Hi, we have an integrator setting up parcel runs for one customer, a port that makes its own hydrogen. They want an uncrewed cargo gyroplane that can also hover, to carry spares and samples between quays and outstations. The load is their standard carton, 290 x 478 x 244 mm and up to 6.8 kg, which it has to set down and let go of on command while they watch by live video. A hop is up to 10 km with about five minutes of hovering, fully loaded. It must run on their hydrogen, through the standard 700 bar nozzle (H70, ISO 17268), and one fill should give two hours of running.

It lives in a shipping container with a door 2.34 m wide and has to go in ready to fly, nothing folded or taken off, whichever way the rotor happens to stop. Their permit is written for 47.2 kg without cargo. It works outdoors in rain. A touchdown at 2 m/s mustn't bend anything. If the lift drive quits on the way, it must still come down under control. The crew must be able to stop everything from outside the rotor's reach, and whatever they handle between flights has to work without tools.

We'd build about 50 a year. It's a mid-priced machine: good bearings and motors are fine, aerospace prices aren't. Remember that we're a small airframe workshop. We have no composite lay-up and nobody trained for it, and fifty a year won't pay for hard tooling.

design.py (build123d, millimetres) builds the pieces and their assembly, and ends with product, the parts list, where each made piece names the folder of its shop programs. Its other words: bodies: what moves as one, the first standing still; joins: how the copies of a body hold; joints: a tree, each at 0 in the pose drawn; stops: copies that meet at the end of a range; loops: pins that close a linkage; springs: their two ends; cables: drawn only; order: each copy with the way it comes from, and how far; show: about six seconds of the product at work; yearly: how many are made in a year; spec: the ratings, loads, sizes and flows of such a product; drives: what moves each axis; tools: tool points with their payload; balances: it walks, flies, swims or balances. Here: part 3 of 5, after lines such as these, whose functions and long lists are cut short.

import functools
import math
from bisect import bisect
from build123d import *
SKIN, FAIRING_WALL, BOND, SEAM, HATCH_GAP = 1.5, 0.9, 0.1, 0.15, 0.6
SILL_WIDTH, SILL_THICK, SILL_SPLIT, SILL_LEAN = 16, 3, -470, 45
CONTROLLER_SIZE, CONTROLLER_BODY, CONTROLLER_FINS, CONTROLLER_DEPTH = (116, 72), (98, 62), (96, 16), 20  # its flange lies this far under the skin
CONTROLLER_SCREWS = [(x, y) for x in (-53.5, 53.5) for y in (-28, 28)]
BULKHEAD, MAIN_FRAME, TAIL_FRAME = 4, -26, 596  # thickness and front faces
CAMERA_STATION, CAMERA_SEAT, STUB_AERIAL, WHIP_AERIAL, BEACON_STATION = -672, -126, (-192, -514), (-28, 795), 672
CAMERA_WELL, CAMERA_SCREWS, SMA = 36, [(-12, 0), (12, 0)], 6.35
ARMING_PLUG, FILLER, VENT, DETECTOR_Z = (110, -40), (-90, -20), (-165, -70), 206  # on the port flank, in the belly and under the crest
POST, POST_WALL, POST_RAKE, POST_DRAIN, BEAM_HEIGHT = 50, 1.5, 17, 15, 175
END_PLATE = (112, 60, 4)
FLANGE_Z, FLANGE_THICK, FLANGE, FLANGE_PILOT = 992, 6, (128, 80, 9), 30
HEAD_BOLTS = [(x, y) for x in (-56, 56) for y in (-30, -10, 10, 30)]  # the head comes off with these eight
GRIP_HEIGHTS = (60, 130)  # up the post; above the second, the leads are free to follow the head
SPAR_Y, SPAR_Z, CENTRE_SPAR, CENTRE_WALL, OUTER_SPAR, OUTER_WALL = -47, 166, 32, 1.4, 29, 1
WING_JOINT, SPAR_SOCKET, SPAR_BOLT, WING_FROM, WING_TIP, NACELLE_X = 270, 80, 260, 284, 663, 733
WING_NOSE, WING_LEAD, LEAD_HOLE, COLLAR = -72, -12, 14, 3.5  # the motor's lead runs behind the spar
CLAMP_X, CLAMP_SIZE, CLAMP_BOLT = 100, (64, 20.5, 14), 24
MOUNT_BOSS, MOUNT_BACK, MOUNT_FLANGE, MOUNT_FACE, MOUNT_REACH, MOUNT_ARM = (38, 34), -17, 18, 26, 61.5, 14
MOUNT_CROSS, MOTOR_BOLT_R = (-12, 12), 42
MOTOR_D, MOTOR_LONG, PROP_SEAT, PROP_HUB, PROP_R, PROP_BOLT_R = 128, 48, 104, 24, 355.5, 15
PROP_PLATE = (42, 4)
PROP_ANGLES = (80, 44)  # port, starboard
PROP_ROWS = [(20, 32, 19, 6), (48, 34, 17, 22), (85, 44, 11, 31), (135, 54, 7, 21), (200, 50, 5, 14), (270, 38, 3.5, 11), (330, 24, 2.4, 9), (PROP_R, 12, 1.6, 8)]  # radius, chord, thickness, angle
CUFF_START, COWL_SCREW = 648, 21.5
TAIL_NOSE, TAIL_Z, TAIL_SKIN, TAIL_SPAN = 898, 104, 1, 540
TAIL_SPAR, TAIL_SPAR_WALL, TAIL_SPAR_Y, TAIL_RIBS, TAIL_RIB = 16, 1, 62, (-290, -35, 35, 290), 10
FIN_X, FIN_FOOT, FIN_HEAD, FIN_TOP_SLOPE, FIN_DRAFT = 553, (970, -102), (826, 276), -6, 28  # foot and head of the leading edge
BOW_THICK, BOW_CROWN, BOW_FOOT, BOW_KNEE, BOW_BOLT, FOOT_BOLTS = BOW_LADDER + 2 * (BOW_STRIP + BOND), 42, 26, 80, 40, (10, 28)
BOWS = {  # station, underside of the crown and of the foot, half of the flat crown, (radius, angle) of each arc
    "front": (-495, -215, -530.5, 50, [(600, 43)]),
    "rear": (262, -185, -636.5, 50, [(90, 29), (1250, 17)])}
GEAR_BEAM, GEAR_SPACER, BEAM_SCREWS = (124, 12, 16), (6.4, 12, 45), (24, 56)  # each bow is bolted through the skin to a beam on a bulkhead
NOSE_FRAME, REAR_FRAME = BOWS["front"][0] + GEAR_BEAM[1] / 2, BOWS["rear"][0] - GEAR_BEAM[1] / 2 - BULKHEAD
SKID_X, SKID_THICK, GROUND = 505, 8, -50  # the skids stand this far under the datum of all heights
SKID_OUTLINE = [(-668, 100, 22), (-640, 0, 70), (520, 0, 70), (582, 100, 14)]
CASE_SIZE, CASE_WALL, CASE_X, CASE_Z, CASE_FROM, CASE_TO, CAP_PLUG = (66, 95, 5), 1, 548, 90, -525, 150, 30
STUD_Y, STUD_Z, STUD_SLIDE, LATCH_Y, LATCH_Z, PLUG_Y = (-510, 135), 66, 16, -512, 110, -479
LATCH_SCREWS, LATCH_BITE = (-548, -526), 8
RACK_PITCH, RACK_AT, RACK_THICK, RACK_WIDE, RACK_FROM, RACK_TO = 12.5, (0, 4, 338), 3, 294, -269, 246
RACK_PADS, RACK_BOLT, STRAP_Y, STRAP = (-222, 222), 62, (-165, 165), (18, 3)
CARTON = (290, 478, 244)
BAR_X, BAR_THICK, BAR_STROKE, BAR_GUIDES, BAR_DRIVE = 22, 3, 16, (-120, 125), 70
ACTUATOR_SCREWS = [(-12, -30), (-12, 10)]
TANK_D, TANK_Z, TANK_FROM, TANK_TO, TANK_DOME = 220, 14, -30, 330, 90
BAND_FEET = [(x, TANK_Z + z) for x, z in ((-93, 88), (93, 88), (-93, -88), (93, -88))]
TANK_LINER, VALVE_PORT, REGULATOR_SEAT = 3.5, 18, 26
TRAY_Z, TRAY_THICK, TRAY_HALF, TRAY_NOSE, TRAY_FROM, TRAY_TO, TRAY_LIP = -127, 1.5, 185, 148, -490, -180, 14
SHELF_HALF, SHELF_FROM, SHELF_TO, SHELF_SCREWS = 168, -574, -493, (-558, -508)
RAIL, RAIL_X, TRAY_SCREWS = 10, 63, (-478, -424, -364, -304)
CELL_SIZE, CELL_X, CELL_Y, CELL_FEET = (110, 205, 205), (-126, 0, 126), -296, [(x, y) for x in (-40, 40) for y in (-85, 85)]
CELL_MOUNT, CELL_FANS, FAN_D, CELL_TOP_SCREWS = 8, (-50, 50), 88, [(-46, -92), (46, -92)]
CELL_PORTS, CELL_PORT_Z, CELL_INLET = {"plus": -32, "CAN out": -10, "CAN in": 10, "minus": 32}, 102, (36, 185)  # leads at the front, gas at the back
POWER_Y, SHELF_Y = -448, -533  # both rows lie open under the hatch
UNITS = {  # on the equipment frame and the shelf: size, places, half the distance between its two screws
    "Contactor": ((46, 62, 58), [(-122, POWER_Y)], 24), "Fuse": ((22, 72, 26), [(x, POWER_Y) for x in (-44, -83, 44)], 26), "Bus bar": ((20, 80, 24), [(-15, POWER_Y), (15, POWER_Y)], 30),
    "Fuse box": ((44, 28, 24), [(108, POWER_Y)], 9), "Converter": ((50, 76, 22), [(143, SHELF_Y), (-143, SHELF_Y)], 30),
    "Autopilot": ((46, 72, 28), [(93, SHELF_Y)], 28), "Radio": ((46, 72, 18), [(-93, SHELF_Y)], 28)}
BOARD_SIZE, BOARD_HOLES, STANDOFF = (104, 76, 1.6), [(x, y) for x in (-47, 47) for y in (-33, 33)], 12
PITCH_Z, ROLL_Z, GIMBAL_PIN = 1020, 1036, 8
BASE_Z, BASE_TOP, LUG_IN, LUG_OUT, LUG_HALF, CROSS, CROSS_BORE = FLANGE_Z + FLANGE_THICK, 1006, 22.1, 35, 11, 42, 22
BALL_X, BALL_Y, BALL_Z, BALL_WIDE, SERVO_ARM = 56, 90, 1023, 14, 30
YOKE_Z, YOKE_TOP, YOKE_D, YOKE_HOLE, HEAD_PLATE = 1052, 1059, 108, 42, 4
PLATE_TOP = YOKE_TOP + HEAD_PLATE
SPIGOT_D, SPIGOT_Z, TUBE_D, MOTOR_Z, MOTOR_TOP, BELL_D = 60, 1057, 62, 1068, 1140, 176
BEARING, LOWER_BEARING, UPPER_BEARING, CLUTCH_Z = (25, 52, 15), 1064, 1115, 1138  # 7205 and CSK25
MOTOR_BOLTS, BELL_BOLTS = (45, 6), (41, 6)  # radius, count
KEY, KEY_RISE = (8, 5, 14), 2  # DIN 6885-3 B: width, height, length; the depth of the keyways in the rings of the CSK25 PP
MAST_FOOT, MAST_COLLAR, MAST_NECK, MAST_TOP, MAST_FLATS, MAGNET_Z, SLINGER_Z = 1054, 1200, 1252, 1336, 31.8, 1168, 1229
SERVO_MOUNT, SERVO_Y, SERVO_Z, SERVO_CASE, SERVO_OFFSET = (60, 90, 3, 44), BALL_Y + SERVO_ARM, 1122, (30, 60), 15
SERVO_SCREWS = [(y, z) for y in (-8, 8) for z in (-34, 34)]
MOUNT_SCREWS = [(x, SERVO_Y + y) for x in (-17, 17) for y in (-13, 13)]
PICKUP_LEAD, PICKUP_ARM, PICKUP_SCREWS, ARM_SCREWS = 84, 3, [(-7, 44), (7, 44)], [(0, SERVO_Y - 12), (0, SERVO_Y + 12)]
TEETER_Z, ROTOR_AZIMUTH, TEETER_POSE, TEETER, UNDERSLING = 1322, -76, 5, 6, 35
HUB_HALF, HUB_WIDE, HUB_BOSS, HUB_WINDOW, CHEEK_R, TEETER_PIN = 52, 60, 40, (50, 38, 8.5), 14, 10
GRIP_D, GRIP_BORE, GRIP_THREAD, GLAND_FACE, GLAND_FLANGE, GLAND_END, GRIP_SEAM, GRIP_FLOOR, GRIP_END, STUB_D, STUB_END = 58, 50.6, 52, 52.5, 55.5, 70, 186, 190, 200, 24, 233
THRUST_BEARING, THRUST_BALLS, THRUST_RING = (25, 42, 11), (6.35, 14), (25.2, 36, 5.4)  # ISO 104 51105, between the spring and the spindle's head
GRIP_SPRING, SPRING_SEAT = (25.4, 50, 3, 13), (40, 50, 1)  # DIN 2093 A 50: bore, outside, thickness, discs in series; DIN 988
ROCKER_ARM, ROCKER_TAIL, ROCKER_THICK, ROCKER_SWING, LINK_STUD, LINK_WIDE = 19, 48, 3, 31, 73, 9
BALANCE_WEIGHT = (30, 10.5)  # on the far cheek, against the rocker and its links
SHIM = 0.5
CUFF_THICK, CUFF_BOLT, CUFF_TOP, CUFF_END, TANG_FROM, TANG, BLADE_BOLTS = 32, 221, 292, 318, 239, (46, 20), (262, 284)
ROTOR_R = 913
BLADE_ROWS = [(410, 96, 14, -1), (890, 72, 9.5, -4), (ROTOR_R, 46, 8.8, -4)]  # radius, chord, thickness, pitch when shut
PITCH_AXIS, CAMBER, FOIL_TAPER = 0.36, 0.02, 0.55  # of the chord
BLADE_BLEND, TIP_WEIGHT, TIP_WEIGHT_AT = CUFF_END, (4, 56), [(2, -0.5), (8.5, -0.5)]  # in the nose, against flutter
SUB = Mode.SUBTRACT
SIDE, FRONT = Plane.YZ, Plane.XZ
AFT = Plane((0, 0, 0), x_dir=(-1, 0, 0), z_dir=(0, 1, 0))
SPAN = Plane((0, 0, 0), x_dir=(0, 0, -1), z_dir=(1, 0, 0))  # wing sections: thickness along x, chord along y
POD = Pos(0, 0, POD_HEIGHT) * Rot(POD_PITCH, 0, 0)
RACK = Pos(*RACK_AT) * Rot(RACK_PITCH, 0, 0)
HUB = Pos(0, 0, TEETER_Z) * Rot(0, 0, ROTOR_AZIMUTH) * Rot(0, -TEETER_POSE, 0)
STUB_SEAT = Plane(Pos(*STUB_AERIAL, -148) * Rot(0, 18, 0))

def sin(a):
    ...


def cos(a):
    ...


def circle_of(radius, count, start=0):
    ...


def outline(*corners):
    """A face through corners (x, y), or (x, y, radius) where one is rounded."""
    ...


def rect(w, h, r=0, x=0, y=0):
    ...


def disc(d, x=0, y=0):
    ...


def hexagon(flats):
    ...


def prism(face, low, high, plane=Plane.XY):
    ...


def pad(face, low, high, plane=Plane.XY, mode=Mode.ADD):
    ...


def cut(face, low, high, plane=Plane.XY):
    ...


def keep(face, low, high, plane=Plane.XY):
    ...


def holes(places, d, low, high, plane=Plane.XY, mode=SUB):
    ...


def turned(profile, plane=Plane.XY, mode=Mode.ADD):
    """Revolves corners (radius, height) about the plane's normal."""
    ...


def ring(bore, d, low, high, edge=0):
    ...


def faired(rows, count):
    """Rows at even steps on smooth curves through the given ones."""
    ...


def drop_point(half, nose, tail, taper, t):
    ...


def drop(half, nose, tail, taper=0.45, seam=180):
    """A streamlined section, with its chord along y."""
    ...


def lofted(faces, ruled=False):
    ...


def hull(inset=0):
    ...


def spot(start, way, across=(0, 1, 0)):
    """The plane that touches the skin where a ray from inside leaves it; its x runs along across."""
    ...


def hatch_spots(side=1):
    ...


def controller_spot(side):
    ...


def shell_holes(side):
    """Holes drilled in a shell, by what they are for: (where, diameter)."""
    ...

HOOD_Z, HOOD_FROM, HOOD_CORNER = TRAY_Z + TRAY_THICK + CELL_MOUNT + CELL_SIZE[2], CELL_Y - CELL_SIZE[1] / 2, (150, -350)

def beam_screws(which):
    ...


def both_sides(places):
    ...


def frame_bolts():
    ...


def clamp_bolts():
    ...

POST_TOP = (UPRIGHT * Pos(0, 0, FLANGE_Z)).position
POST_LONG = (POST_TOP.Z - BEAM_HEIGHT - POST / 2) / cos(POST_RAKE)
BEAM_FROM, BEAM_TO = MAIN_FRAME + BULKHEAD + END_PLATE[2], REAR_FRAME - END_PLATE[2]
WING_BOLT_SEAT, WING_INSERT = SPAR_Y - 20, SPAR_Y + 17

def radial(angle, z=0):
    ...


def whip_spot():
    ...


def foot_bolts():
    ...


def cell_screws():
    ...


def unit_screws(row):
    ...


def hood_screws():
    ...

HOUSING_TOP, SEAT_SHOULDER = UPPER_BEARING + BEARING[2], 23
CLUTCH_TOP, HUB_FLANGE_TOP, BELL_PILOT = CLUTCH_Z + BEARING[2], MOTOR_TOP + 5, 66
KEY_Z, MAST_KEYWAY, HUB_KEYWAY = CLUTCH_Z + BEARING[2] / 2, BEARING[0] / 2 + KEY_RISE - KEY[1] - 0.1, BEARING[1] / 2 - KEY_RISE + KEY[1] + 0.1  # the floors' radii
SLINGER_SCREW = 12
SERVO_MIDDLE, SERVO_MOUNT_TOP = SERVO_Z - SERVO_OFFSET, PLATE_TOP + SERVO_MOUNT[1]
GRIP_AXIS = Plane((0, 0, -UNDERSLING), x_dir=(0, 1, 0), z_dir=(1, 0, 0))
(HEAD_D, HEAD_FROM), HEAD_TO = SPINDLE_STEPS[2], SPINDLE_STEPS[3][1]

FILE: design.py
def blade_section(radius):
    """Points round the blade at that radius, from the trailing edge over the top; x runs along the blade, y toward the leading edge."""
    ease = lambda f: (f := min(max(f, 0), 1)) * f * (3 - 2 * f)
    root, tip, end = BLADE_ROWS
    along, rounding = (radius - root[0]) / (tip[0] - root[0]), max(radius - tip[0], 0) / (end[0] - tip[0])
    chord, thick, pitch = (root[k] + (tip[k] - root[k]) * min(along, 1) + (end[k] - tip[k]) * rounding ** 2 for k in (1, 2, 3))
    blend, points = ease((radius - BLADE_BLEND) / (root[0] - BLADE_BLEND)), []
    for k in range(32):
        t = 180 - 11.25 * k
        aft = (1 - cos(t)) / 2
        foil = drop_point(thick / 2, -PITCH_AXIS * chord, (1 - PITCH_AXIS) * chord, FOIL_TAPER, t) + Vector(4 * CAMBER * chord * (aft * (1 - aft) - PITCH_AXIS * (1 - PITCH_AXIS)), 0)
        y, z = -foil.Y * cos(pitch) - foil.X * sin(pitch), -foil.Y * sin(pitch) + foil.X * cos(pitch)
        tang_y = TANG[0] / 2 * cos(t)
        tang_z = math.copysign(math.sqrt(max((TANG[1] / 2) ** 2 - max(abs(tang_y) - (TANG[0] - TANG[1]) / 2, 0) ** 2, 0)), sin(t)) * (1 - 0.1 / TANG[1])
        points.append(Vector(radius, tang_y + (y - tang_y) * blend, tang_z + (z - tang_z) * blend))
    return points


BLADE_STATIONS = [TANG_FROM + 0.5, 257, 273, 289, 304, 318, 331, 344, 357, 370, 383, 396, 410, 426, 450, 490, 540, 620, 700, 770, 825, 858, 878, 890, 898, 906, ROTOR_R]


def blade_body():
    return Solid.make_loft([Wire([Edge.make_spline(blade_section(r), periodic=True, parameters=list(range(33)))]) for r in BLADE_STATIONS])


def make_blade():
    """Grain along the span. Its tang is bonded into the cuff in a jig, which sets the track, and then bolted; it pulls 8 kN at top speed."""
    with BuildPart() as part:
        add(blade_body())
        holes([(r, 0) for r in BLADE_BOLTS], 6.1, -TANG[1], TANG[1])
        holes(TIP_WEIGHT_AT, TIP_WEIGHT[0] + 0.1, ROTOR_R - TIP_WEIGHT[1], ROTOR_R, SIDE)
    return part.part


def make_tip_weight():
    with BuildPart() as part:
        pad(disc(TIP_WEIGHT[0]), 0, TIP_WEIGHT[1])
    return part.part


def make_rocker():
    """Keeps the two grips equal."""
    with BuildPart() as part:
        pad(outline((-4.5, ROCKER_ARM + 5, 4), (-8, 0, 30), (-4, -ROCKER_TAIL - 5, 3.8), (4, -ROCKER_TAIL - 5, 3.8), (8, 0, 30), (4.5, ROCKER_ARM + 5, 4)), 0, ROCKER_THICK)
        holes([(0, 0)], 5.05, 0, ROCKER_THICK)
        holes([(0, y) for y in (ROCKER_ARM, -ROCKER_ARM, -ROCKER_TAIL)], 3, 0, ROCKER_THICK)  # M3
    return part.part


def bob_profile():
    return [(1.6, 0), (5.7, 0), (6.5, 0.8), (6.5, 4.2), (5.7, 5), (1.6, 5)]


def make_rocker_bob():
    with BuildPart() as part:
        turned(bob_profile())
    return part.part


def balance_profile():
    r, high = BALANCE_WEIGHT[0] / 2, BALANCE_WEIGHT[1]
    return [(2.25, 0), (r - 0.5, 0), (r, 0.5), (r, high - 0.5), (r - 0.5, high), (2.25, high)]


def make_balance_weight():
    with BuildPart() as part:
        turned(balance_profile())
    return part.part


# ---- Standard parts

CAP_HEADS = {3: (5.5, 3, 2.5), 4: (7, 4, 3), 5: (8.5, 5, 4), 6: (10, 6, 5), 8: (13, 8, 6)}  # head diameter, height, key
BUTTON_HEADS = {3: (5.7, 1.65, 2), 4: (7.6, 2.2, 2.5), 5: (9.5, 2.75, 3), 6: (10.5, 3.3, 4)}
NUTS, PLAIN_NUTS = {4: (7, 3.2, 5), 5: (8, 4.7, 6.2), 6: (10, 5.2, 7), 8: (13, 6.8, 9.2)}, {3: (5.5, 2.4), 5: (8, 4.7)}
WASHERS = {5: (5.3, 10, 1), 6: (6.4, 12, 1.6), 8: (8.4, 16, 1.6), 10: (10.5, 20, 2)}
SHOULDER_HEADS = {4: (7, 3, 3, 4), 5: (9, 4, 4, 6), 6: (10, 4.5, 5, 9.5), 8: (13, 5.5, 6, 11), 10: (16, 7, 8, 13)}  # head diameter, height, thread, its length
PITCHES = {3: 0.5, 4: 0.7, 5: 0.8, 6: 1, 8: 1.25}


def shank(d, length):
    return [(0, -length), (0.4 * d, -length), (d / 2, 0.1 * d - length), (d / 2, 0)]


def make_cap_screw(d, length):
    head, high, key = CAP_HEADS[d]
    with BuildPart() as part:
        turned(shank(d, length) + [(head / 2, 0), (head / 2, 0.9 * high), (head / 2 - 0.1 * high, high), (0, high)])
        cut(hexagon(key), 0.45 * high, high)
    return part.part


def make_button_screw(d, length):
    head, high, key = BUTTON_HEADS[d]
    with BuildPart() as part:
        turned(shank(d, length) + [(head / 2, 0), (head / 2, 0.15 * high), (0.42 * head, 0.6 * high, 0.4 * head), (0.63 * key, high), (0, high)])
        cut(hexagon(key), 0.4 * high, high)
    return part.part


def make_countersunk_screw(d, length):
    with BuildPart() as part:
        turned(shank(d, length)[:-1] + [(d / 2, -0.62 * d), (1.12 * d, 0), (0, 0)])
        cut(hexagon(BUTTON_HEADS[d][2]), -0.44 * d, 0)
    return part.part


def make_tapping_screw(d, length):
    with BuildPart() as part:
        turned([(0, -length), (0.1 * d, -length), (d / 2, 0.8 * d - length), (d / 2, 0), (0.95 * d, 0), (0.95 * d, 0.48 * d), (0.62 * d, 0.83 * d), (0, 0.83 * d)])
        add([prism(rect(*size), 0.4 * d, d) for size in ((d, 0.25 * d), (0.25 * d, d))], mode=SUB)
    return part.part


def make_set_screw(d, length):
    with BuildPart() as part:
        turned(shank(d, length) + [(0, 0)])
        cut(hexagon(d / 2), -1.5, 0)
    return part.part


def make_shoulder_screw(d, length):
    head, high, thread, long = SHOULDER_HEADS[d]
    with BuildPart() as part:
        turned([(r, z - length) for r, z in shank(thread, long)] + [(d / 2 - 0.3, -length), (d / 2 - 0.02, 0.3 - length), (d / 2 - 0.02, 0), (head / 2, 0), (head / 2, high - 0.5), (head / 2 - 0.5, high), (0, high)])
        cut(hexagon(d / 2), 0.4 * high, high)
    return part.part


def make_nut(d):
    flats, high, top = NUTS[d]
    with BuildPart() as part:
        pad(hexagon(flats), 0, high)
        turned([(0, high), (0.47 * flats, high), (0.4 * flats, top), (0, top)])
        holes([(0, 0)], d, 0, top)
    return part.part


def make_plain_nut(d):
    flats, high = PLAIN_NUTS[d]
    with BuildPart() as part:
        pad(hexagon(flats), 0, high)
        holes([(0, 0)], d, 0, high)
    return part.part


def make_ring(bore, d, high, low=0):
    with BuildPart() as part:
        turned(ring(bore, d, low, low + high))
    return part.part


def make_insert(d, length):
    return make_ring(d, d + 1, length, -length)


def make_rod(d, length):
    with BuildPart() as part:
        turned(shank(d, length) + [(0, 0)])
    return part.part


def make_magnet(d, high):
    with BuildPart() as part:
        turned(ring(0, d, 0, high, 0.15))
    return part.part


def make_pin(d, length):
    with BuildPart() as part:
        turned(ring(0, d, 0, length, 0.1 * d))
    return part.part


def make_round_pin(d, length):
    with BuildPart() as part:
        turned([(0, 0), (d / 2, 0, d / 2 - 0.01), (d / 2, length - 0.3), (d / 2 - 0.3, length), (0, length)])
    return part.part


def make_flanged_bush(bore, flange, length):
    with BuildPart() as part:
        turned([(bore / 2 + 0.02, 1 - length), (bore / 2 + 0.7, 1 - length), (bore / 2 + 1, 1.8 - length), (bore / 2 + 1, 0), (flange / 2, 0), (flange / 2, 1), (bore / 2 + 0.02, 1)])
    return part.part


def make_race(inner, keyway=False):
    bore, d, wide = BEARING
    with BuildPart() as part:
        turned(ring(bore, 33.6, 0, wide, 0.5) if inner else ring(33.7, d, 0, wide, 0.5))
        if keyway:
            cut(rect(KEY[0], 2 * KEY_RISE, 0, 0, -bore / 2) if inner else rect(2 * KEY_RISE, KEY[0], 0, d / 2), 0, wide)
    return part.part


def make_key():
    with BuildPart() as part:
        pad(rect(KEY[0], KEY[2]), 0, KEY[1])
    return part.part


def make_slotted_nut():
    with BuildPart() as part:
        turned([(12.5, 0), (19, 0), (19, 5), (16, 7), (12.5, 7)])
        add([Rot(0, 0, 90 * k) * prism(rect(4, 5, 0, 19), 0, 7) for k in range(4)], mode=SUB)
    return part.part


THRUST_FROM, BALL_TRACK = HEAD_FROM - THRUST_BEARING[2], (THRUST_BEARING[0] + THRUST_BEARING[1]) / 4
SPRING_FROM, SPRING_TO = GLAND_END + SPRING_SEAT[2], THRUST_FROM - THRUST_RING[2]


def make_thrust_washer(bore):
    ball = THRUST_BALLS[0]
    with BuildPart() as part:
        turned(ring(bore, THRUST_BEARING[1], 0, 3.5, 0.4))
        with Locations((0, 0, THRUST_BEARING[2] / 2 + 0.02 * ball - 0.01)):
            Torus(BALL_TRACK, 0.52 * ball, mode=SUB)
    return part.part


def make_thrust_balls():
    """The balls in their cage."""
    ball, count = THRUST_BALLS
    with BuildPart() as part:
        turned(ring(2 * BALL_TRACK - ball - 1, 2 * BALL_TRACK + ball + 1, -1, 1))
        with PolarLocations(BALL_TRACK, count):
            Sphere(ball / 2)
    return part.part


def make_grip_spring():
    """Discs in series, as they stand when the grip is shut; the first bears with its rim, the last with its inner edge."""
    bore, d, thick, count = GRIP_SPRING
    high = (SPRING_TO - SPRING_FROM) / count
    pairs, cone = [high * k for k in range(0, count, 2)], high - thick
    outer = [corner for z in pairs for corner in ((d / 2, z + thick), (bore / 2 + 1, z + high), (d / 2, z + 2 * high - thick))]
    inner = [corner for z in pairs for corner in ((d / 2 - 1, z), (bore / 2, z + cone), (bore / 2, z + 2 * high - cone))]
    with BuildPart() as part:
        turned([(d / 2, 0), *outer[:-1], (bore / 2, count * high), *inner[-2::-1]])
    return part.part


ROD_ENDS = {3: (7.94, 4.5, 12, 21, 6.5, 10, LINK_WIDE), 5: (11.11, 6, 16, 27, 9, 11, BALL_WIDE)}  # ball, eye width, eye, length, shank, thread length, width over the ball's necks


def make_rod_end(d):
    ball, wide, eye, length, neck, thread, _ = ROD_ENDS[d]
    with BuildPart() as part:
        turned(ring(0, eye, -wide / 2, wide / 2, 0.8), FRONT)
        turned([(0, -length), (neck / 2, -length), (neck / 2, -eye / 2 - 3), (wide / 2 - 0.5, 1 - eye / 2), (0, 1 - eye / 2)])
        holes([(0, 0)], d, -length, thread - length)
        Sphere(ball / 2 + 0.03, mode=SUB)
    return part.part


def make_rod_ball(d):
    ball, wide = ROD_ENDS[d][0], ROD_ENDS[d][-1]
    with BuildPart() as part:
        Sphere(ball / 2)
        pad(disc(d + 1.6), -wide / 2, wide / 2)
        holes([(0, 0)], d, -wide, wide)
    return part.part


def make_grommet(hole, bore, wall):
    r = hole / 2
    with BuildPart() as part:
        turned([(bore / 2, -wall - 2), (r, -wall - 2), (r + 1, -wall), (r, -wall), (r, 0), (r + 2, 0, 0.8), (r + 2, 2, 0.8), (bore / 2, 2)])
    return part.part


# ---- Bought units, modelled from outside

def make_lift_stator():
    """The hub, the laminations and the windings of the rotor's motor."""
    with BuildPart() as part:
        turned([(TUBE_D / 2 + 0.05, MOTOR_Z), (62, MOTOR_Z), (62, MOTOR_Z + 14), (40, MOTOR_Z + 14), (40, 1104), (60, 1104), (60, 1084), (78, 1084), (78, 1131), (60, 1131), (60, 1110), (TUBE_D / 2 + 0.05, 1110)])
        add([Rot(0, 0, 15 * k) * prism(rect(16, 3, 0, 72), 1083, 1132) for k in range(24)], mode=SUB)
        pad(rect(40, 14, 2, 0, -66), MOTOR_Z, MOTOR_Z + 9)  # terminals
        holes(circle_of(*MOTOR_BOLTS), 6, MOTOR_Z, MOTOR_Z + 12)
    return part.part


def make_lift_bell():
    with BuildPart() as part:
        turned([(78.6, 1082), (BELL_D / 2, 1082), (BELL_D / 2, MOTOR_TOP - 5), (BELL_D / 2 - 5, MOTOR_TOP), (BELL_PILOT / 2 + 0.03, MOTOR_TOP), (BELL_PILOT / 2 + 0.03, 1111),
                (46, 1111), (48, MOTOR_TOP - 5), (78.6, MOTOR_TOP - 5)])
        holes(circle_of(64, 12, 15), 22, MOTOR_TOP - 6, MOTOR_TOP)
        holes(circle_of(*BELL_BOLTS), 5, MOTOR_TOP - 11, MOTOR_TOP)
    return part.part


SERVO_FACE = 12


def make_servo_case():
    """z is the output's axis; the ears lie on z = 0."""
    w, h = SERVO_CASE
    with BuildPart() as part:
        pad(rect(w, h, 3.5, 0, -SERVO_OFFSET), -29, SERVO_FACE)
        pad(rect(w - 2, h + 16, 3, 0, -SERVO_OFFSET), 0, 3)
        holes([(x, y - SERVO_OFFSET) for x, y in SERVO_SCREWS], 3.4, 0, 3)
        holes([(0, 0)], 10.1, SERVO_FACE - 14, SERVO_FACE)
    return part.part


ARM_FACE = BALL_X - BALL_WIDE / 2 - SERVO_MOUNT[0] / 2


def make_servo_output():
    with BuildPart() as part:
        pad(disc(10), SERVO_FACE - 13.95, ARM_FACE)
        pad(outline((-9, -9, 8), (SERVO_ARM + 6, -5, 4.4), (SERVO_ARM + 6, 5, 4.4), (-9, 9, 8)), SERVO_FACE + 0.5, ARM_FACE)
        holes([(SERVO_ARM, 0)], 5, SERVO_FACE, ARM_FACE)
    return part.part


def make_pickup():
    with BuildPart() as part:
        pad(rect(24, 12, 2, 0, PICKUP_SCREWS[0][1]), 0, 5)
        pad(rect(7, 12, 1, 0, PICKUP_SCREWS[0][1]), 0, 19)
        holes([(0, MAGNET_Z - SERVO_MOUNT_TOP - PICKUP_ARM)], 6.5, 17.5, 44, AFT, Mode.ADD)
        holes(PICKUP_SCREWS, 3.4, 0, 5)
    return part.part


MOTOR_FRONT, PROP_FRONT, SHAFT_THREAD = MOUNT_FACE + MOTOR_LONG, PROP_SEAT + PROP_HUB + PROP_PLATE[1], 11


def make_cruise_stator():
    r = MOTOR_D / 2
    fins = [(radius * cos(6 * k + a), radius * sin(6 * k + a)) for k in range(60) for radius, a in ((r - 4, 0), (r, 0.4), (r, 3), (r - 4, 3.4))]
    with BuildPart() as part:
        turned([(0, MOUNT_FACE), (r - 1, MOUNT_FACE), (r - 1, MOUNT_FACE + 3), (r - 4.5, MOUNT_FACE + 3), (r - 4.5, MOTOR_FRONT - 4), (r - 2, MOTOR_FRONT - 4),
                (r - 2, MOTOR_FRONT - 1), (r - 3, MOTOR_FRONT), (r - 7, MOTOR_FRONT), (r - 8, MOTOR_FRONT - 2), (0, MOTOR_FRONT - 2)])
        add([prism(outline(*fins), z, z + 12.5) for z in (MOUNT_FACE + 3 + 14.25 * k for k in range(3))])
        holes(circle_of(r - 13, 8, 22.5), 5.5, MOTOR_FRONT - 2, MOTOR_FRONT - 0.5, mode=Mode.ADD)  # the screws of its end cover
        turned([(0, MOUNT_FACE + 12), (45.5, MOUNT_FACE + 12), (45.5, MOTOR_FRONT - 5), (10.05, MOTOR_FRONT - 5), (10.05, MOTOR_FRONT), (0, MOTOR_FRONT)], mode=SUB)
        holes(circle_of(MOTOR_BOLT_R, 4, 45), 5, MOUNT_FACE, MOUNT_FACE + 10)
    return part.part


def make_cruise_rotor():
    top = PROP_FRONT + SHAFT_THREAD
    with BuildPart() as part:
        turned([(0, MOUNT_FACE + 12.1), (45, MOUNT_FACE + 12.1), (45, MOTOR_FRONT - 5.1), (10, MOTOR_FRONT - 5.1), (10, MOTOR_FRONT + 2), (16, MOTOR_FRONT + 2), (16, PROP_SEAT - 16), (22, PROP_SEAT - 13),
                (22, PROP_SEAT), (4.98, PROP_SEAT), (4.98, PROP_FRONT - 2), (5, PROP_FRONT - 2), (5, top - 1), (4, top), (0, top)])
        holes(circle_of(PROP_BOLT_R, 4), 4, PROP_SEAT - 10, PROP_SEAT)
    return part.part


def make_spinner_nut():
    with BuildPart() as part:
        turned([(5, 0), (10, 0), (10, 11, 14), (3, 21, 3), (0, 21), (0, SHAFT_THREAD + 2), (5, SHAFT_THREAD + 2)])
        holes([(0, 16)], 3, -10, 10, SIDE)  # for a tommy bar
    return part.part


def make_wing_socket():
    with BuildPart() as part:
        pad(disc(LEAD_HOLE - 0.1), WING_FROM - 28, WING_FROM - 0.5)
        cut(disc(10.05), WING_FROM - 12.5, WING_FROM)
    return part.part


def make_wing_plug():
    with BuildPart() as part:
        turned([(0, WING_FROM - 12), (4.5, WING_FROM - 12), (5, WING_FROM - 11), (5, WING_FROM), (LEAD_HOLE / 2 - 0.05, WING_FROM), (LEAD_HOLE / 2 - 0.05, WING_FROM + 16), (0, WING_FROM + 16)])
    return part.part


def make_propeller(hand):
    """Three blades; hand 1 turns counter-clockwise as seen from ahead."""
    sections = [Plane((r, 0, PROP_HUB / 2), x_dir=(0, -sin(a), cos(a)), z_dir=(1, 0, 0)) * drop(thick / 2, -0.42 * chord, 0.58 * chord, 0.4 * min(r / 120, 1), 0)
                for r, chord, thick, a in faired(PROP_ROWS, 14)]
    blade = lofted(sections)
    with BuildPart() as part:
        turned(ring(0, 56, 0, PROP_HUB, 3))
        add([Rot(0, 0, 120 * k) * blade for k in range(3)])
        holes([(0, 0)], 10, 0, PROP_HUB)
        holes(circle_of(PROP_BOLT_R, 4), 4.2, 0, PROP_HUB)
        if hand < 0:
            mirror(about=Plane.XZ, mode=Mode.REPLACE)
    return part.part

def make_controller():
    """The top of its flange lies on z = 0."""
    (w, h), (long, high) = CONTROLLER_SIZE, CONTROLLER_FINS
    with BuildPart() as part:
        pad(rect(w, h, 4), -3, 0)
        pad(rect(*CONTROLLER_BODY, 4), -20, -3)
        add([prism(rect(long, 1.6, 0, 0, (h - 4) * (k / 13 - 0.5)), 0, high) for k in range(14)])
        holes(CONTROLLER_SCREWS, 3.2, -3, 0)
    return part.part


def make_tank():
    r, neck = TANK_D / 2, TANK_FROM - TANK_DOME
    with BuildPart() as part:
        for wall, mode in ((0, Mode.ADD), (12, SUB)):
            domes = [Edge.make_ellipse(r - wall, TANK_DOME - wall, Plane((0, y, 0)), start_angle=a, end_angle=a + 90) for y, a in ((TANK_FROM, 270), (TANK_TO, 0))]
            sides = [Edge.make_line((r - wall, TANK_FROM), (r - wall, TANK_TO)), Edge.make_line((0, neck + wall), (0, TANK_TO + TANK_DOME - wall))]
            revolve(Face(Wire(domes + sides)), Axis.Y, mode=mode)
        pad(disc(44), neck - 12, neck + 6, AFT)
        holes([(0, 0)], 18, neck - 12, neck + 20, AFT)  # M18 x 1.5
    return part.part


def make_gas_valve():
    """Screws into the tank's neck, and shuts the gas in there."""
    with BuildPart() as part:
        turned([(0, -16), (9, -16), (9, 0), (23, 0), (23, 34), (18, 40), (0, 40)])
        holes([(0, VALVE_PORT)], 14, -36, 36, SIDE, Mode.ADD)  # filling port and thermal relief
        holes([(0, VALVE_PORT)], 26, -52, REGULATOR_SEAT, AFT, Mode.ADD)  # the coil below, the outlet above
        holes([(0, VALVE_PORT)], 12, REGULATOR_SEAT - 12, REGULATOR_SEAT, AFT)  # M12 x 1
    return part.part


def make_regulator():
    with BuildPart() as part:
        turned([(0, -10), (6, -10), (6, 0), (15, 0), (15, 34), (11, 40), (0, 40)])
    return part.part


def make_filler():
    """The nozzle's side is that of ISO 17268 H70, under its dust cap"""
    with BuildPart() as part:
        turned([(0, -26), (8, -26), (8, 0), (16, 0), (16, 3), (12.5, 3), (12.5, 14), (14, 14), (14, 34, 3), (0, 34)])
    return part.part


def make_tank_band(clamps):
    """Lies on z = 0 with its four feet. Its foam liner gives as the tank swells; the front one clamps, and in the rear one the tank slides."""
    bore = TANK_D + 2 * TANK_LINER
    with BuildPart() as part:
        add([prism(rect(20, 18, 5, x - math.copysign(5, x), z - TANK_Z - math.copysign(3, z - TANK_Z)), 0, 2) for x, z in BAND_FEET])
        pad(disc(bore + 3), 0, 22)
        if clamps:
            add(Rot(0, 0, -30) * prism(rect(12, 30, 2, bore / 2 + 6), 4, 20))  # its tightening bolt looks at the starboard controller's window
        holes([(0, 0)], bore, 0, 22)
        turned(ring(TANK_D + 0.2 * (not clamps), bore + 1, 2, 20))
        holes([(x, z - TANK_Z) for x, z in BAND_FEET], 5.5, 0, 2)
    return part.part


def make_fuel_cell():
    w, long, h = CELL_SIZE
    top = CELL_MOUNT + h
    with BuildPart() as part:
        pad(rect(w, long, 6), CELL_MOUNT, top)
        holes(CELL_FEET, 16, 0, CELL_MOUNT, mode=Mode.ADD)  # rubber mounts
        holes(CELL_FEET, 4, 0, CELL_MOUNT)
        holes(CELL_TOP_SCREWS, 4, top - 8, top)
        for y in CELL_FANS:
            turned(ring(30, FAN_D, top - 14, top), Plane((0, y, 0)), SUB)
        add([prism(rect(w - 20, 5, 0, 0, z), long / 2 - 3, long / 2, FRONT) for z in range(30, 190, 12) if abs(z - CELL_PORT_Z) > 12], mode=SUB)
        holes([(x, CELL_PORT_Z) for x in CELL_PORTS.values()], 10, 0, long / 2 + 5, FRONT, Mode.ADD)
        holes([CELL_INLET], 10, -long / 2 - 5, 0, FRONT, Mode.ADD)
    return part.part


def unit_terminals(name):
    w, long, _ = UNITS[name][0]
    if name == "Fuse box":
        return [(x, y) for y in (-6, 6) for x in (-14, 0, 14)]
    if name in ("Bus bar", "Radio"):
        return [(0, k * 0.18 * long) for k in (range(-2, 3) if name == "Bus bar" else range(-2, 2))]
    return [(0, k * (12 if name == "Fuse" else 10)) for k in (-1, 1)]


def make_unit(name):
    """A cased unit, with its terminals or sockets on top."""
    (w, long, h), _, half = UNITS[name]
    with BuildPart() as part:
        pad(rect(w, long, 3), 0, 10)
        pad(disc(w - 2) if name == "Contactor" else rect(w - 3, long - 6, 3), 10, h - 6)
        holes(unit_terminals(name), 8, h - 6, h, mode=Mode.ADD)
        holes([(0, -half), (0, half)], 4, 0, 8)
    return part.part


def make_standoff():
    with BuildPart() as part:
        pad(hexagon(5.5), 0, STANDOFF)
        holes([(0, 0)], 3, 0, STANDOFF)
    return part.part


def make_detector():
    with BuildPart() as part:
        pad(rect(28, 18, 3), 0, 9)
        holes([(0, 0)], 10, 9, 14, mode=Mode.ADD)
    return part.part


def make_pack():
    w, h, r = CASE_SIZE
    with BuildPart() as part:
        pad(rect(w - 2 * CASE_WALL - 0.2, h - 2 * CASE_WALL - 0.2, r), CASE_FROM + CAP_PLUG + 0.1, CASE_TO - CAP_PLUG - 0.1, AFT)
        holes([(PLUG_Y, LATCH_Z + 4 - CASE_Z)], 12, w / 2 - 16, w, SIDE)
        holes([(PLUG_Y, LATCH_Z + 4 - CASE_Z)], 12, -w, 16 - w / 2, SIDE)
    return part.part


def make_battery_plug():
    """z runs into the pack; the lead leaves along x."""
    with BuildPart() as part:
        pad(rect(46, 20, 4, 4), -17, 0)
        pad(disc(12), 0, 15)
    return part.part


def make_battery_latch():
    """The body of a spring bolt: x runs along the skid, and the bolt points along y."""
    with BuildPart() as part:
        pad(rect(52, 10, 2, -17), -LATCH_Z + SKID_OUTLINE[0][1], LATCH_Z - SKID_OUTLINE[0][1])
        holes([(0, 0)], 5.1, -5, 5, AFT)
        holes([(y - LATCH_Y, 0) for y in LATCH_SCREWS], 3.8, -20, 20)
    return part.part


def make_latch_bolt():
    tip = CASE_X - CASE_SIZE[0] / 2 - SKID_X - SKID_THICK / 2 + LATCH_BITE
    with BuildPart() as part:
        turned([(0, -16), (6, -16), (6, -10), (4, -8), (4, -5), (2.5, -5), (2.5, tip - 2), (1.5, tip), (0, tip)], AFT)
    return part.part


def make_actuator_case():
    with BuildPart() as part:
        pad(rect(15, 84, 2, 0, 2), 0, 15)
        add([prism(rect(14, 10, 2, x + 2, y), 0, 3) for x, y in ACTUATOR_SCREWS])
        holes(ACTUATOR_SCREWS, 3.4, 0, 3)
        holes([(0, BAR_THICK + 4)], 8.1, 8, 50, AFT)
    return part.part


def make_actuator_rod():
    with BuildPart() as part:
        holes([(0, BAR_THICK + 4)], 8, 8.05, BAR_DRIVE - 6, AFT, Mode.ADD)
        pad(rect(8, 14, 2, 0, BAR_DRIVE - 2), BAR_THICK, BAR_THICK + 7)
        holes([(0, BAR_DRIVE)], 3.2, 0, 20)
    return part.part


def make_carton():
    with BuildPart() as part:
        pad(rect(*CARTON[:2]), -STRAP[1] - CARTON[2], -STRAP[1])
    return part.part


def make_strap():
    """Webbing round the carton, with a steel eye on top."""
    (w, _, h), (wide, t) = CARTON, STRAP
    with BuildPart() as part:
        pad(rect(w + 2 * t, h + 2 * t - 0.2, t, 0, -t - h / 2), -wide / 2, wide / 2, FRONT)
        cut(rect(w, h, 0, 0, -t - h / 2), -wide, wide, FRONT)
        pad(outline((-10, -1), (10, -1), (10, 11, 4), (-10, 11, 4)), -1.5, 1.5, FRONT)
        cut(rect(9, BAR_THICK + 1, 0, 0, RACK_THICK + BAR_THICK / 2 - 0.47), -2, 2, FRONT)
    return part.part


CAMERA_BASE, CAMERA_DROP, CAMERA_BALL = 28, 74, 64


def make_camera_base():
    with BuildPart() as part:
        turned([(0, 0), (28, 0), (28, -3), (17, -3), (17, -CAMERA_BASE + 14), (0, -CAMERA_BASE + 14)])
        holes(CAMERA_SCREWS, 3, -7, 0)
    return part.part


def make_camera_fork():
    with BuildPart() as part:
        turned([(17.05, -3.1), (27, -3.1), (27, -CAMERA_BASE - 10), (0, -CAMERA_BASE - 10), (0, -CAMERA_BASE + 13.95), (17.05, -CAMERA_BASE + 13.95)])
        add(Pos(0, 0, -CAMERA_DROP) * Solid.make_sphere(CAMERA_BALL / 2))
        pad(rect(44, 30, 8), -CAMERA_DROP, -CAMERA_BASE)
        holes([(0, -CAMERA_DROP)], CAMERA_BALL + 1, -18.1, 18.1, SIDE)
        holes([(0, -CAMERA_DROP)], 12.05, -24, 24, SIDE)
        for side in (1, -1):
            turned(ring(34, 36, 25.5, CAMERA_BALL / 2), Plane((0, 0, -CAMERA_DROP), z_dir=(side, 0, 0)), SUB)  # the seams of its side covers
    return part.part


def make_camera_ball():
    with BuildPart() as part:
        Sphere(CAMERA_BALL / 2, rotation=(0, 90, 0))
        keep(rect(80, 80), -18, 18, SIDE)
        holes([(0, 0)], 12, -23.9, 23.9, SIDE, Mode.ADD)
        holes([(0, 7)], 20, 27, 40, FRONT)
        holes([(0, -14)], 11, 25, 40, FRONT)
    return part.part


def make_aerial_socket():
    return make_ring(1.3, SMA, 16, -6)


def make_stub_aerial():
    with BuildPart() as part:
        turned([(0, -7), (SMA / 2, -7), (SMA / 2, 0), (17, 0), (16, -62, 5), (0, -62)])
    return part.part


def make_whip_aerial():
    with BuildPart() as part:
        turned([(0, -7), (SMA / 2, -7), (SMA / 2, 0), (5, 0), (5, -14), (2, -16), (2, -34), (4, -36), (4, -88, 3), (0, -88)])
    return part.part


def make_beacon():
    plane = spot((0, BEACON_STATION, 100), (0, 0, 1), (1, 0, 0))
    with BuildPart() as part:
        add(lofted([plane.offset(z) * drop(half, -nose, tail, 0.2) for z, half, nose, tail in ((-5, 23, 42, 46), (4, 21, 39, 43), (9, 14, 29, 30), (11, 6, 14, 14))]))
        turned([(0, 6), (6, 6), (6, 13.5, 4), (0, 13.5)], plane)  # lens
        add(hull(-BOND), mode=SUB)
    return part.part


def make_arming_socket():
    with BuildPart() as part:
        turned([(0, -22), (8, -22), (8, 0), (11, 0), (11, 2), (4.05, 2), (4.05, -11), (0, -11)])
    return part.part


def make_arming_plug():
    with BuildPart() as part:
        turned([(0, -10), (4, -10), (4, 2), (5.5, 2), (5.5, 6), (7, 7), (7, 10, 1.5), (0, 10)])
    return part.part


def make_panel_nut():
    with BuildPart() as part:
        pad(hexagon(19), 0, 2.5)
        holes([(0, 0)], 16, 0, 2.5)
    return part.part


# ---- Where each copy sits

SIDES = (1, -1)  # port, starboard
OVER = Rot(180, 0, 0)
HERE = [Location()]
RAISED = Pos(0, 0, -GROUND)  # from the datum to the floor: sets the finished aircraft on its skids


def station(y):
    """A plane across the pod that looks forward."""
    return POD * Pos(0, y, 0) * FRONT.location


def on(frame, places, z=0, turn=Location()):
    return [frame * Pos(x, y, z) * turn for x, y in places]


def each(frames, places=((0, 0),), z=0, turn=Location()):
    return [place for frame in frames for place in on(frame, places, z, turn)]


def facing(side, x, y=0, z=0):
    """A plane that looks outward to that side, with its y up."""
    return Plane((side * x, y, z), x_dir=(0, side, 0), z_dir=(side, 0, 0)).location


def link(start, end, bolt, rod):
    """The two rod ends and the threaded rod between two balls whose bolts run along bolt."""
    way = (end - start).normalized()
    across = Vector(bolt).cross(way).normalized()
    return [Plane(start, across, -way).location, Plane(end, across, way).location], Plane((start + end) / 2 + way * rod / 2, across, way).location


WINGS = [POD * Pos(0, SPAR_Y, SPAR_Z) * Rot(0, 90 - 90 * side, 0) for side in SIDES]
NACELLES = [wing * Pos(NACELLE_X, 0, 0) * FRONT.location for wing in WINGS]
PROPS = [nacelle * Rot(0, 0, angle - 90 + 90 * side) for nacelle, angle, side in zip(NACELLES, PROP_ANGLES, SIDES)]
TAILPLANE, FINS = POD * Pos(0, TAIL_NOSE, TAIL_Z), on(POD, both_sides([(FIN_X, 0)]))
CROWNS = [POD * Pos(0, y, crown) for y, crown, *_ in BOWS.values()]
SKIDS = [facing(side, SKID_X, 0, GROUND) for side in SIDES]
BATTERIES = [Pos(side * CASE_X, 0, GROUND + CASE_Z) for side in SIDES]
CASE_FACE = CASE_X - CASE_SIZE[0] / 2
TRAY = POD * Pos(0, 0, TRAY_Z)
TRAY_TOP, RACK_TOP = TRAY * Pos(0, 0, TRAY_THICK), RACK * Pos(0, 0, RACK_THICK)
BOARD = TRAY_TOP * Pos(0, SHELF_Y, STANDOFF)
CAMERA = POD * Pos(0, CAMERA_STATION, CAMERA_SEAT - 6)
CONTROLLERS = [POD * controller_spot(side).offset(-CONTROLLER_DEPTH).location for side in (0, *SIDES)]
HATCH_SPOTS = [POD * plane.location for side in SIDES for plane in hatch_spots(side)]
ARMING, FILLER_AT = (POD * shell_holes(1)[name][0].location for name in ("arming plug", "filler"))
GROMMETS, SMALL_GROMMETS, CONE_SCREWS = ([POD * shell_holes(side)[name][0].location for side in SIDES] for name in ("battery leads", "small grommet", "cone screw"))
TANK_NECK = station(TANK_FROM - TANK_DOME - 12) * Pos(0, TANK_Z)
REGULATOR = TANK_NECK * Pos(0, REGULATOR_SEAT, VALVE_PORT) * AFT.location
AERIALS = [POD * STUB_SEAT.location, POD * Pos(*WHIP_AERIAL, whip_spot().Z - 5)]
POST_FOOT = POD * Pos(0, POST_TOP.Y + POST_LONG * sin(POST_RAKE), BEAM_HEIGHT + POST / 2) * Rot(POST_RAKE, 0, 0)
LATCHES = [Plane((side * (SKID_X + SKID_THICK / 2), LATCH_Y, GROUND + LATCH_Z), x_dir=(0, 1, 0), z_dir=(0, 0, -side)).location for side in SIDES]
BANDS = [station(MAIN_FRAME + BULKHEAD) * Pos(0, TANK_Z) * Rot(0, 180, 0), station(REAR_FRAME) * Pos(0, TANK_Z)]
BAND_BOLTS = [(x, z - TANK_Z) for x, z in BAND_FEET]
BULKHEAD_BACKS = [station(MAIN_FRAME), station(REAR_FRAME + BULKHEAD) * Rot(0, 180, 0)]
GIMBAL = [facing(1, 0, 0, PITCH_Z), Pos(0, 0, ROLL_Z) * FRONT.location]
SERVOS = [facing(side, SERVO_MOUNT[0] / 2, SERVO_Y, SERVO_Z) for side in SIDES]
SERVO_ARMS = [servo * Rot(0, 0, 90 + 90 * side) for servo, side in zip(SERVOS, SIDES)]
HEAD_BALLS = [facing(side, BALL_X, BALL_Y, z) for side in SIDES for z in (SERVO_Z, BALL_Z)]
PUSHRODS = [link(a.position, b.position, (1, 0, 0), 65) for a, b in (HEAD_BALLS[:2], HEAD_BALLS[2:])]
MAST = Rot(0, 0, ROTOR_AZIMUTH)
TEETER_PIN_AT, MAST_PIN_AT = HUB * FRONT.location, MAST * Pos(0, 0, TEETER_Z) * FRONT.location
BLADES = [HUB * Rot(0, 0, turn) * Pos(0, 0, -UNDERSLING) for turn in (0, 180)]
GRIPS = [HUB * Rot(0, 0, turn) * GRIP_AXIS.location for turn in (0, 180)]
ROCKER = TEETER_PIN_AT * Pos(0, -UNDERSLING, HUB_WIDE / 2 + SHIM)
LINK_BALLS = [place for side in SIDES for place in (ROCKER * Pos(0, side * ROCKER_ARM, ROCKER_THICK + LINK_WIDE / 2), TEETER_PIN_AT * Pos(side * LINK_STUD, -UNDERSLING, (GRIP_D + LINK_WIDE) / 2))]
LINKS = [link(a.position, b.position, Plane(ROCKER).z_dir, 50) for a, b in (LINK_BALLS[:2], LINK_BALLS[2:])]


def at_skids(x, places, turn=Location()):
    return [facing(side, x, y, GROUND + z) * turn for side in SIDES for y, z in places]


STUDS = [(y, STUD_Z) for y in STUD_Y]
PLACES = {
    **dict.fromkeys(["Port shell", "Starboard shell", "Hatch", "Deck", "Port front sill", "Starboard front sill", "Port gills", "Starboard gills",
                     "Deck bezel", "Port bezel", "Starboard bezel", "Scoop", "Camera pad", "Aerial pad", "Port pylon fairing", "Starboard pylon fairing", "Port wing root", "Starboard wing root",
                     "Tail cone", "Front saddle", "Rear saddle", "Front rack pad", "Rear rack pad", "Beacon", "Hood", "Keel strip", "Crest strip", "Port deck strip", "Starboard deck strip"], [POD]),
    **dict.fromkeys(["Head base", "Gimbal cross", "Head yoke", "Head plate", "Bearing housing", "Clutch hub", "Servo mount", "Port head fairing", "Starboard head fairing", "Head lid",
                     "Rotor motor stator", "Rotor motor bell", "Impeller"], HERE),
    **{name + " frame": [station(y + BULKHEAD)] for name, y in (("Nose", NOSE_FRAME), ("Main", MAIN_FRAME), ("Rear", REAR_FRAME), ("Tail", TAIL_FRAME))},
    "Port rear sill": [POD * Rot(0, SILL_LEAN, 0)], "Starboard rear sill": [POD * Rot(0, -SILL_LEAN, 0)], "Hatch screw": HATCH_SPOTS, "Hatch insert": each(HATCH_SPOTS, z=-SKIN - 0.2),
    "Motor controller": CONTROLLERS, "Controller screw": each(CONTROLLERS, CONTROLLER_SCREWS), "Cone screw": CONE_SCREWS, "Filler": [FILLER_AT], "Filler nut": [FILLER_AT * Pos(0, 0, -SKIN - 2.7)],
    "Grommet": GROMMETS, "Small grommet": SMALL_GROMMETS, "Arming socket": [ARMING], "Arming plug": [ARMING], "Arming plug nut": [ARMING * Pos(0, 0, -SKIN - 2.7)],
    "Aerial socket": AERIALS, "Stub aerial": AERIALS[:1], "Whip aerial": AERIALS[1:],
    "Camera base": [CAMERA], "Camera fork": [CAMERA], "Camera ball": [CAMERA * Pos(0, 0, -CAMERA_DROP)], "Camera screw": on(CAMERA, CAMERA_SCREWS, 3),

    "Pylon beam": on(station(BEAM_TO), [(0, BEAM_HEIGHT)]), "Pylon plate": each([station(BEAM_FROM), station(REAR_FRAME)], [(0, BEAM_HEIGHT)]),
    "Pylon post": [POST_FOOT], "Cable grip": [POST_FOOT * Pos(0, 0, z) for z in GRIP_HEIGHTS], "Pylon flange": [Pos(0, 0, FLANGE_Z)],
    "Pylon washer": each(BULKHEAD_BACKS, frame_bolts()), "Pylon bolt": each(BULKHEAD_BACKS, frame_bolts(), WASHERS[6][2]), "Pylon nut": each(BULKHEAD_BACKS, frame_bolts(), -BULKHEAD - END_PLATE[2], OVER),
    "Head bolt": each(HERE, HEAD_BOLTS, FLANGE_Z, OVER),

    "Centre spar": [WINGS[0] * SPAN.location], "Outer spar": each(WINGS, turn=SPAN.location), "Spar plug": each(WINGS, turn=SPAN.location),
    "Spar clamp": [POD * Pos(side * CLAMP_X, SPAR_Y, SPAR_Z) * Rot(turn, 0, 0) * SPAN.location * Pos(0, SPAR_Y - MAIN_FRAME, -CLAMP_SIZE[2] / 2) for turn in (180, 0) for side in SIDES],
    "Clamp bolt": on(station(2 * SPAR_Y - MAIN_FRAME), clamp_bolts()), "Clamp washer": on(station(MAIN_FRAME + BULKHEAD), clamp_bolts(), 0, OVER),
    "Clamp nut": on(station(MAIN_FRAME + BULKHEAD), clamp_bolts(), -WASHERS[6][2], OVER),
    "Wing": [wing * Pos(0, -SPAR_Y, 0) * SPAN.location for wing in WINGS], "Wing bolt": on(station(WING_BOLT_SEAT), both_sides([(SPAR_BOLT, SPAR_Z)])),
    "Wing insert": on(station(WING_INSERT), both_sides([(SPAR_BOLT, SPAR_Z)])), **dict.fromkeys(["Wing socket", "Wing plug"], each(WINGS, [(0, WING_LEAD - SPAR_Y)], 0, SPAN.location)),
    "Motor mount": NACELLES, "Cowl": NACELLES, "Propeller motor stator": NACELLES, "Propeller motor rotor": PROPS,
    "Mount bolt": each(NACELLES, [(x, 0) for x in MOUNT_CROSS], MOUNT_BACK, OVER), "Motor screw": each(NACELLES, circle_of(MOTOR_BOLT_R, 4, 45), MOUNT_FLANGE, OVER),
    "Cowl screw": [nacelle * radial(angle, COWL_SCREW).offset(MOTOR_D / 2).location for nacelle in NACELLES for angle in (135, 225)],
    "Port propeller": each(PROPS[:1], z=PROP_SEAT), "Starboard propeller": each(PROPS[1:], z=PROP_SEAT), "Propeller plate": each(PROPS, z=PROP_SEAT + PROP_HUB),
    "Propeller screw": each(PROPS, circle_of(PROP_BOLT_R, 4), PROP_FRONT), "Spinner nut": each(PROPS, z=PROP_FRONT),

    "Tail skin": [TAILPLANE, TAILPLANE * Rot(0, 180, 0)], "Tail spar": on(TAILPLANE, [(0, TAIL_SPAR_Y)], 0, SPAN.location), "Tail rib": on(TAILPLANE, [(x, 0) for x in TAIL_RIBS], 0, SPAN.location),
    "Left fin skin": FINS, "Right fin skin": FINS, "Fin rib": FINS, "Port tail tip": FINS[:1], "Starboard tail tip": FINS[1:],

    **{f"{end} bow{layer}": [crown] for end, crown in zip(("Front", "Rear"), CROWNS) for layer in ("", " upper strip", " lower strip")},
    "Bow bolt": each(CROWNS, both_sides([(BOW_BOLT, 0)]), 0, OVER), "Gear spacer": each(CROWNS, both_sides([(BOW_BOLT, 0)]), BOW_THICK),
    "Gear beam": each(CROWNS, z=BOW_THICK + GEAR_SPACER[2]), "Beam screw": on(station(NOSE_FRAME + BULKHEAD), beam_screws("front"), 0, OVER) + on(station(REAR_FRAME), beam_screws("rear")),
    "Port skid": SKIDS[:1], "Starboard skid": SKIDS[1:], "Skid screw": at_skids(SKID_X + SKID_THICK, foot_bolts()), "Skid nut": at_skids(SKID_X - BOW_THICK, foot_bolts(), OVER),
    "Port battery case": BATTERIES[:1], "Starboard battery case": BATTERIES[1:], "Battery nose": BATTERIES, "Battery tail": BATTERIES, "Battery pack": BATTERIES,
    "Battery stud": at_skids(CASE_FACE - 10, STUDS, OVER), "Stud washer": at_skids(CASE_FACE, STUDS, OVER), "Stud insert": at_skids(CASE_FACE + CASE_WALL + 0.15, STUDS, OVER),
    "Battery plug": [Plane((side * CASE_FACE, PLUG_Y, GROUND + LATCH_Z + 4), x_dir=(0, 1, 0), z_dir=(side, 0, 0)).location for side in SIDES],
    "Battery latch": LATCHES, "Battery latch bolt": LATCHES,
    "Latch screw": each(HERE, [(side * (SKID_X + SKID_THICK / 2), y) for side in SIDES for y in LATCH_SCREWS], GROUND + 2 * LATCH_Z - SKID_OUTLINE[0][1]),

    "Rack": [RACK], "Rack screw": on(RACK, both_sides([(RACK_BOLT, y) for y in RACK_PADS]), 0, OVER), "Rack insert": on(RACK_TOP, both_sides([(RACK_BOLT, y) for y in RACK_PADS]), 0, OVER),
    "Latch bar": [RACK_TOP], "Latch guide": on(RACK_TOP, [(BAR_X, y) for y in BAR_GUIDES], 4), "Guide washer": on(RACK_TOP, [(BAR_X, y) for y in BAR_GUIDES], 4 - SHIM),
    "Latch actuator case": [RACK_TOP], "Latch actuator rod": [RACK_TOP], "Actuator screw": on(RACK_TOP, ACTUATOR_SCREWS, 3), "Latch bar screw": on(RACK_TOP, [(0, BAR_DRIVE)], BAR_THICK + 7),
    "Carton": [RACK], "Cargo strap": on(RACK, [(0, y) for y in STRAP_Y]),

    "Hydrogen tank": [POD * Pos(0, 0, TANK_Z)], "Gas valve": [TANK_NECK], "Tank regulator": [REGULATOR],
    "Tank band": BANDS[:1], "Tank ring": BANDS[1:], "Band washer": each(BANDS, BAND_BOLTS, -BULKHEAD, OVER), "Band bolt": each(BANDS, BAND_BOLTS, -BULKHEAD - WASHERS[5][2], OVER),
    "Band nut": each(BANDS, BAND_BOLTS, 2), "Hydrogen detector": on(station(MAIN_FRAME), [(0, DETECTOR_Z)]),
    "Rail": on(TRAY, both_sides([(RAIL_X, 0)]), -RAIL / 2), "Equipment frame": [TRAY], "Frame screw": on(TRAY_TOP, both_sides([(RAIL_X, y) for y in TRAY_SCREWS])),
    "Fuel cell": on(TRAY_TOP, [(x, CELL_Y) for x in CELL_X]), "Unit screw": on(TRAY, cell_screws() + unit_screws(POWER_Y), 0, OVER), "Hood screw": on(POD, hood_screws(), HOOD_Z + 2),
    "Avionics shelf": [TRAY], "Shelf screw": on(TRAY_TOP, both_sides([(RAIL_X, y) for y in SHELF_SCREWS])), "Shelf unit screw": on(TRAY, unit_screws(SHELF_Y), 0, OVER),
    **{name: on(TRAY_TOP, places) for name, (_, places, _) in UNITS.items()},
    "Power board": [BOARD], "Standoff": on(BOARD, BOARD_HOLES, -STANDOFF),
    "Standoff screw": on(BOARD, BOARD_HOLES, -STANDOFF - TRAY_THICK, OVER), "Board screw": on(BOARD, BOARD_HOLES, BOARD_SIZE[2]),

    "Gimbal pin": each(GIMBAL, z=LUG_OUT), "Gimbal washer": each(GIMBAL, z=-LUG_OUT, turn=OVER), "Gimbal nut": each(GIMBAL, z=-LUG_OUT - WASHERS[6][2], turn=OVER),
    "Gimbal bush": [pin * turn * Pos(0, 0, CROSS / 2) for pin in GIMBAL for turn in (Location(), OVER)],
    "Stator bolt": each(HERE, circle_of(*MOTOR_BOLTS), YOKE_Z, OVER), "Bell screw": each(HERE, circle_of(*BELL_BOLTS), HUB_FLANGE_TOP),
    "Bearing inner ring": [Pos(0, 0, z) for z in (LOWER_BEARING, UPPER_BEARING)], "Bearing outer ring": [Pos(0, 0, z) for z in (LOWER_BEARING, UPPER_BEARING)],
    "Bearing sleeve": [Pos(0, 0, LOWER_BEARING + BEARING[2])], "Clutch spacer": [Pos(0, 0, HOUSING_TOP)],
    "Freewheel inner ring": [MAST * Pos(0, 0, CLUTCH_Z)], "Freewheel outer ring": [Pos(0, 0, CLUTCH_Z)],
    "Mast": [MAST], "Mast nut": [Pos(0, 0, LOWER_BEARING - 7)], "Slinger": [Pos(0, 0, SLINGER_Z)], "Slinger screw": [facing(1, 22, 0, SLINGER_Z + SLINGER_SCREW)],
    "Mast key": on(MAST * FRONT.location, [(0, KEY_Z)], MAST_KEYWAY), "Clutch hub key": [facing(1, HUB_KEYWAY - KEY[1] - 0.05, 0, KEY_Z)],
    "Mast magnet": on(MAST * FRONT.location, [(0, MAGNET_Z)], 12.9),
    "Servo case": SERVOS, "Servo output": SERVO_ARMS, "Servo screw": each(SERVOS, [(x, y - SERVO_OFFSET) for x, y in SERVO_SCREWS], 3),
    "Servo mount screw": each(HERE, MOUNT_SCREWS, YOKE_TOP, OVER), "Servo mount nut": each(HERE, MOUNT_SCREWS, PLATE_TOP + SERVO_MOUNT[2]),
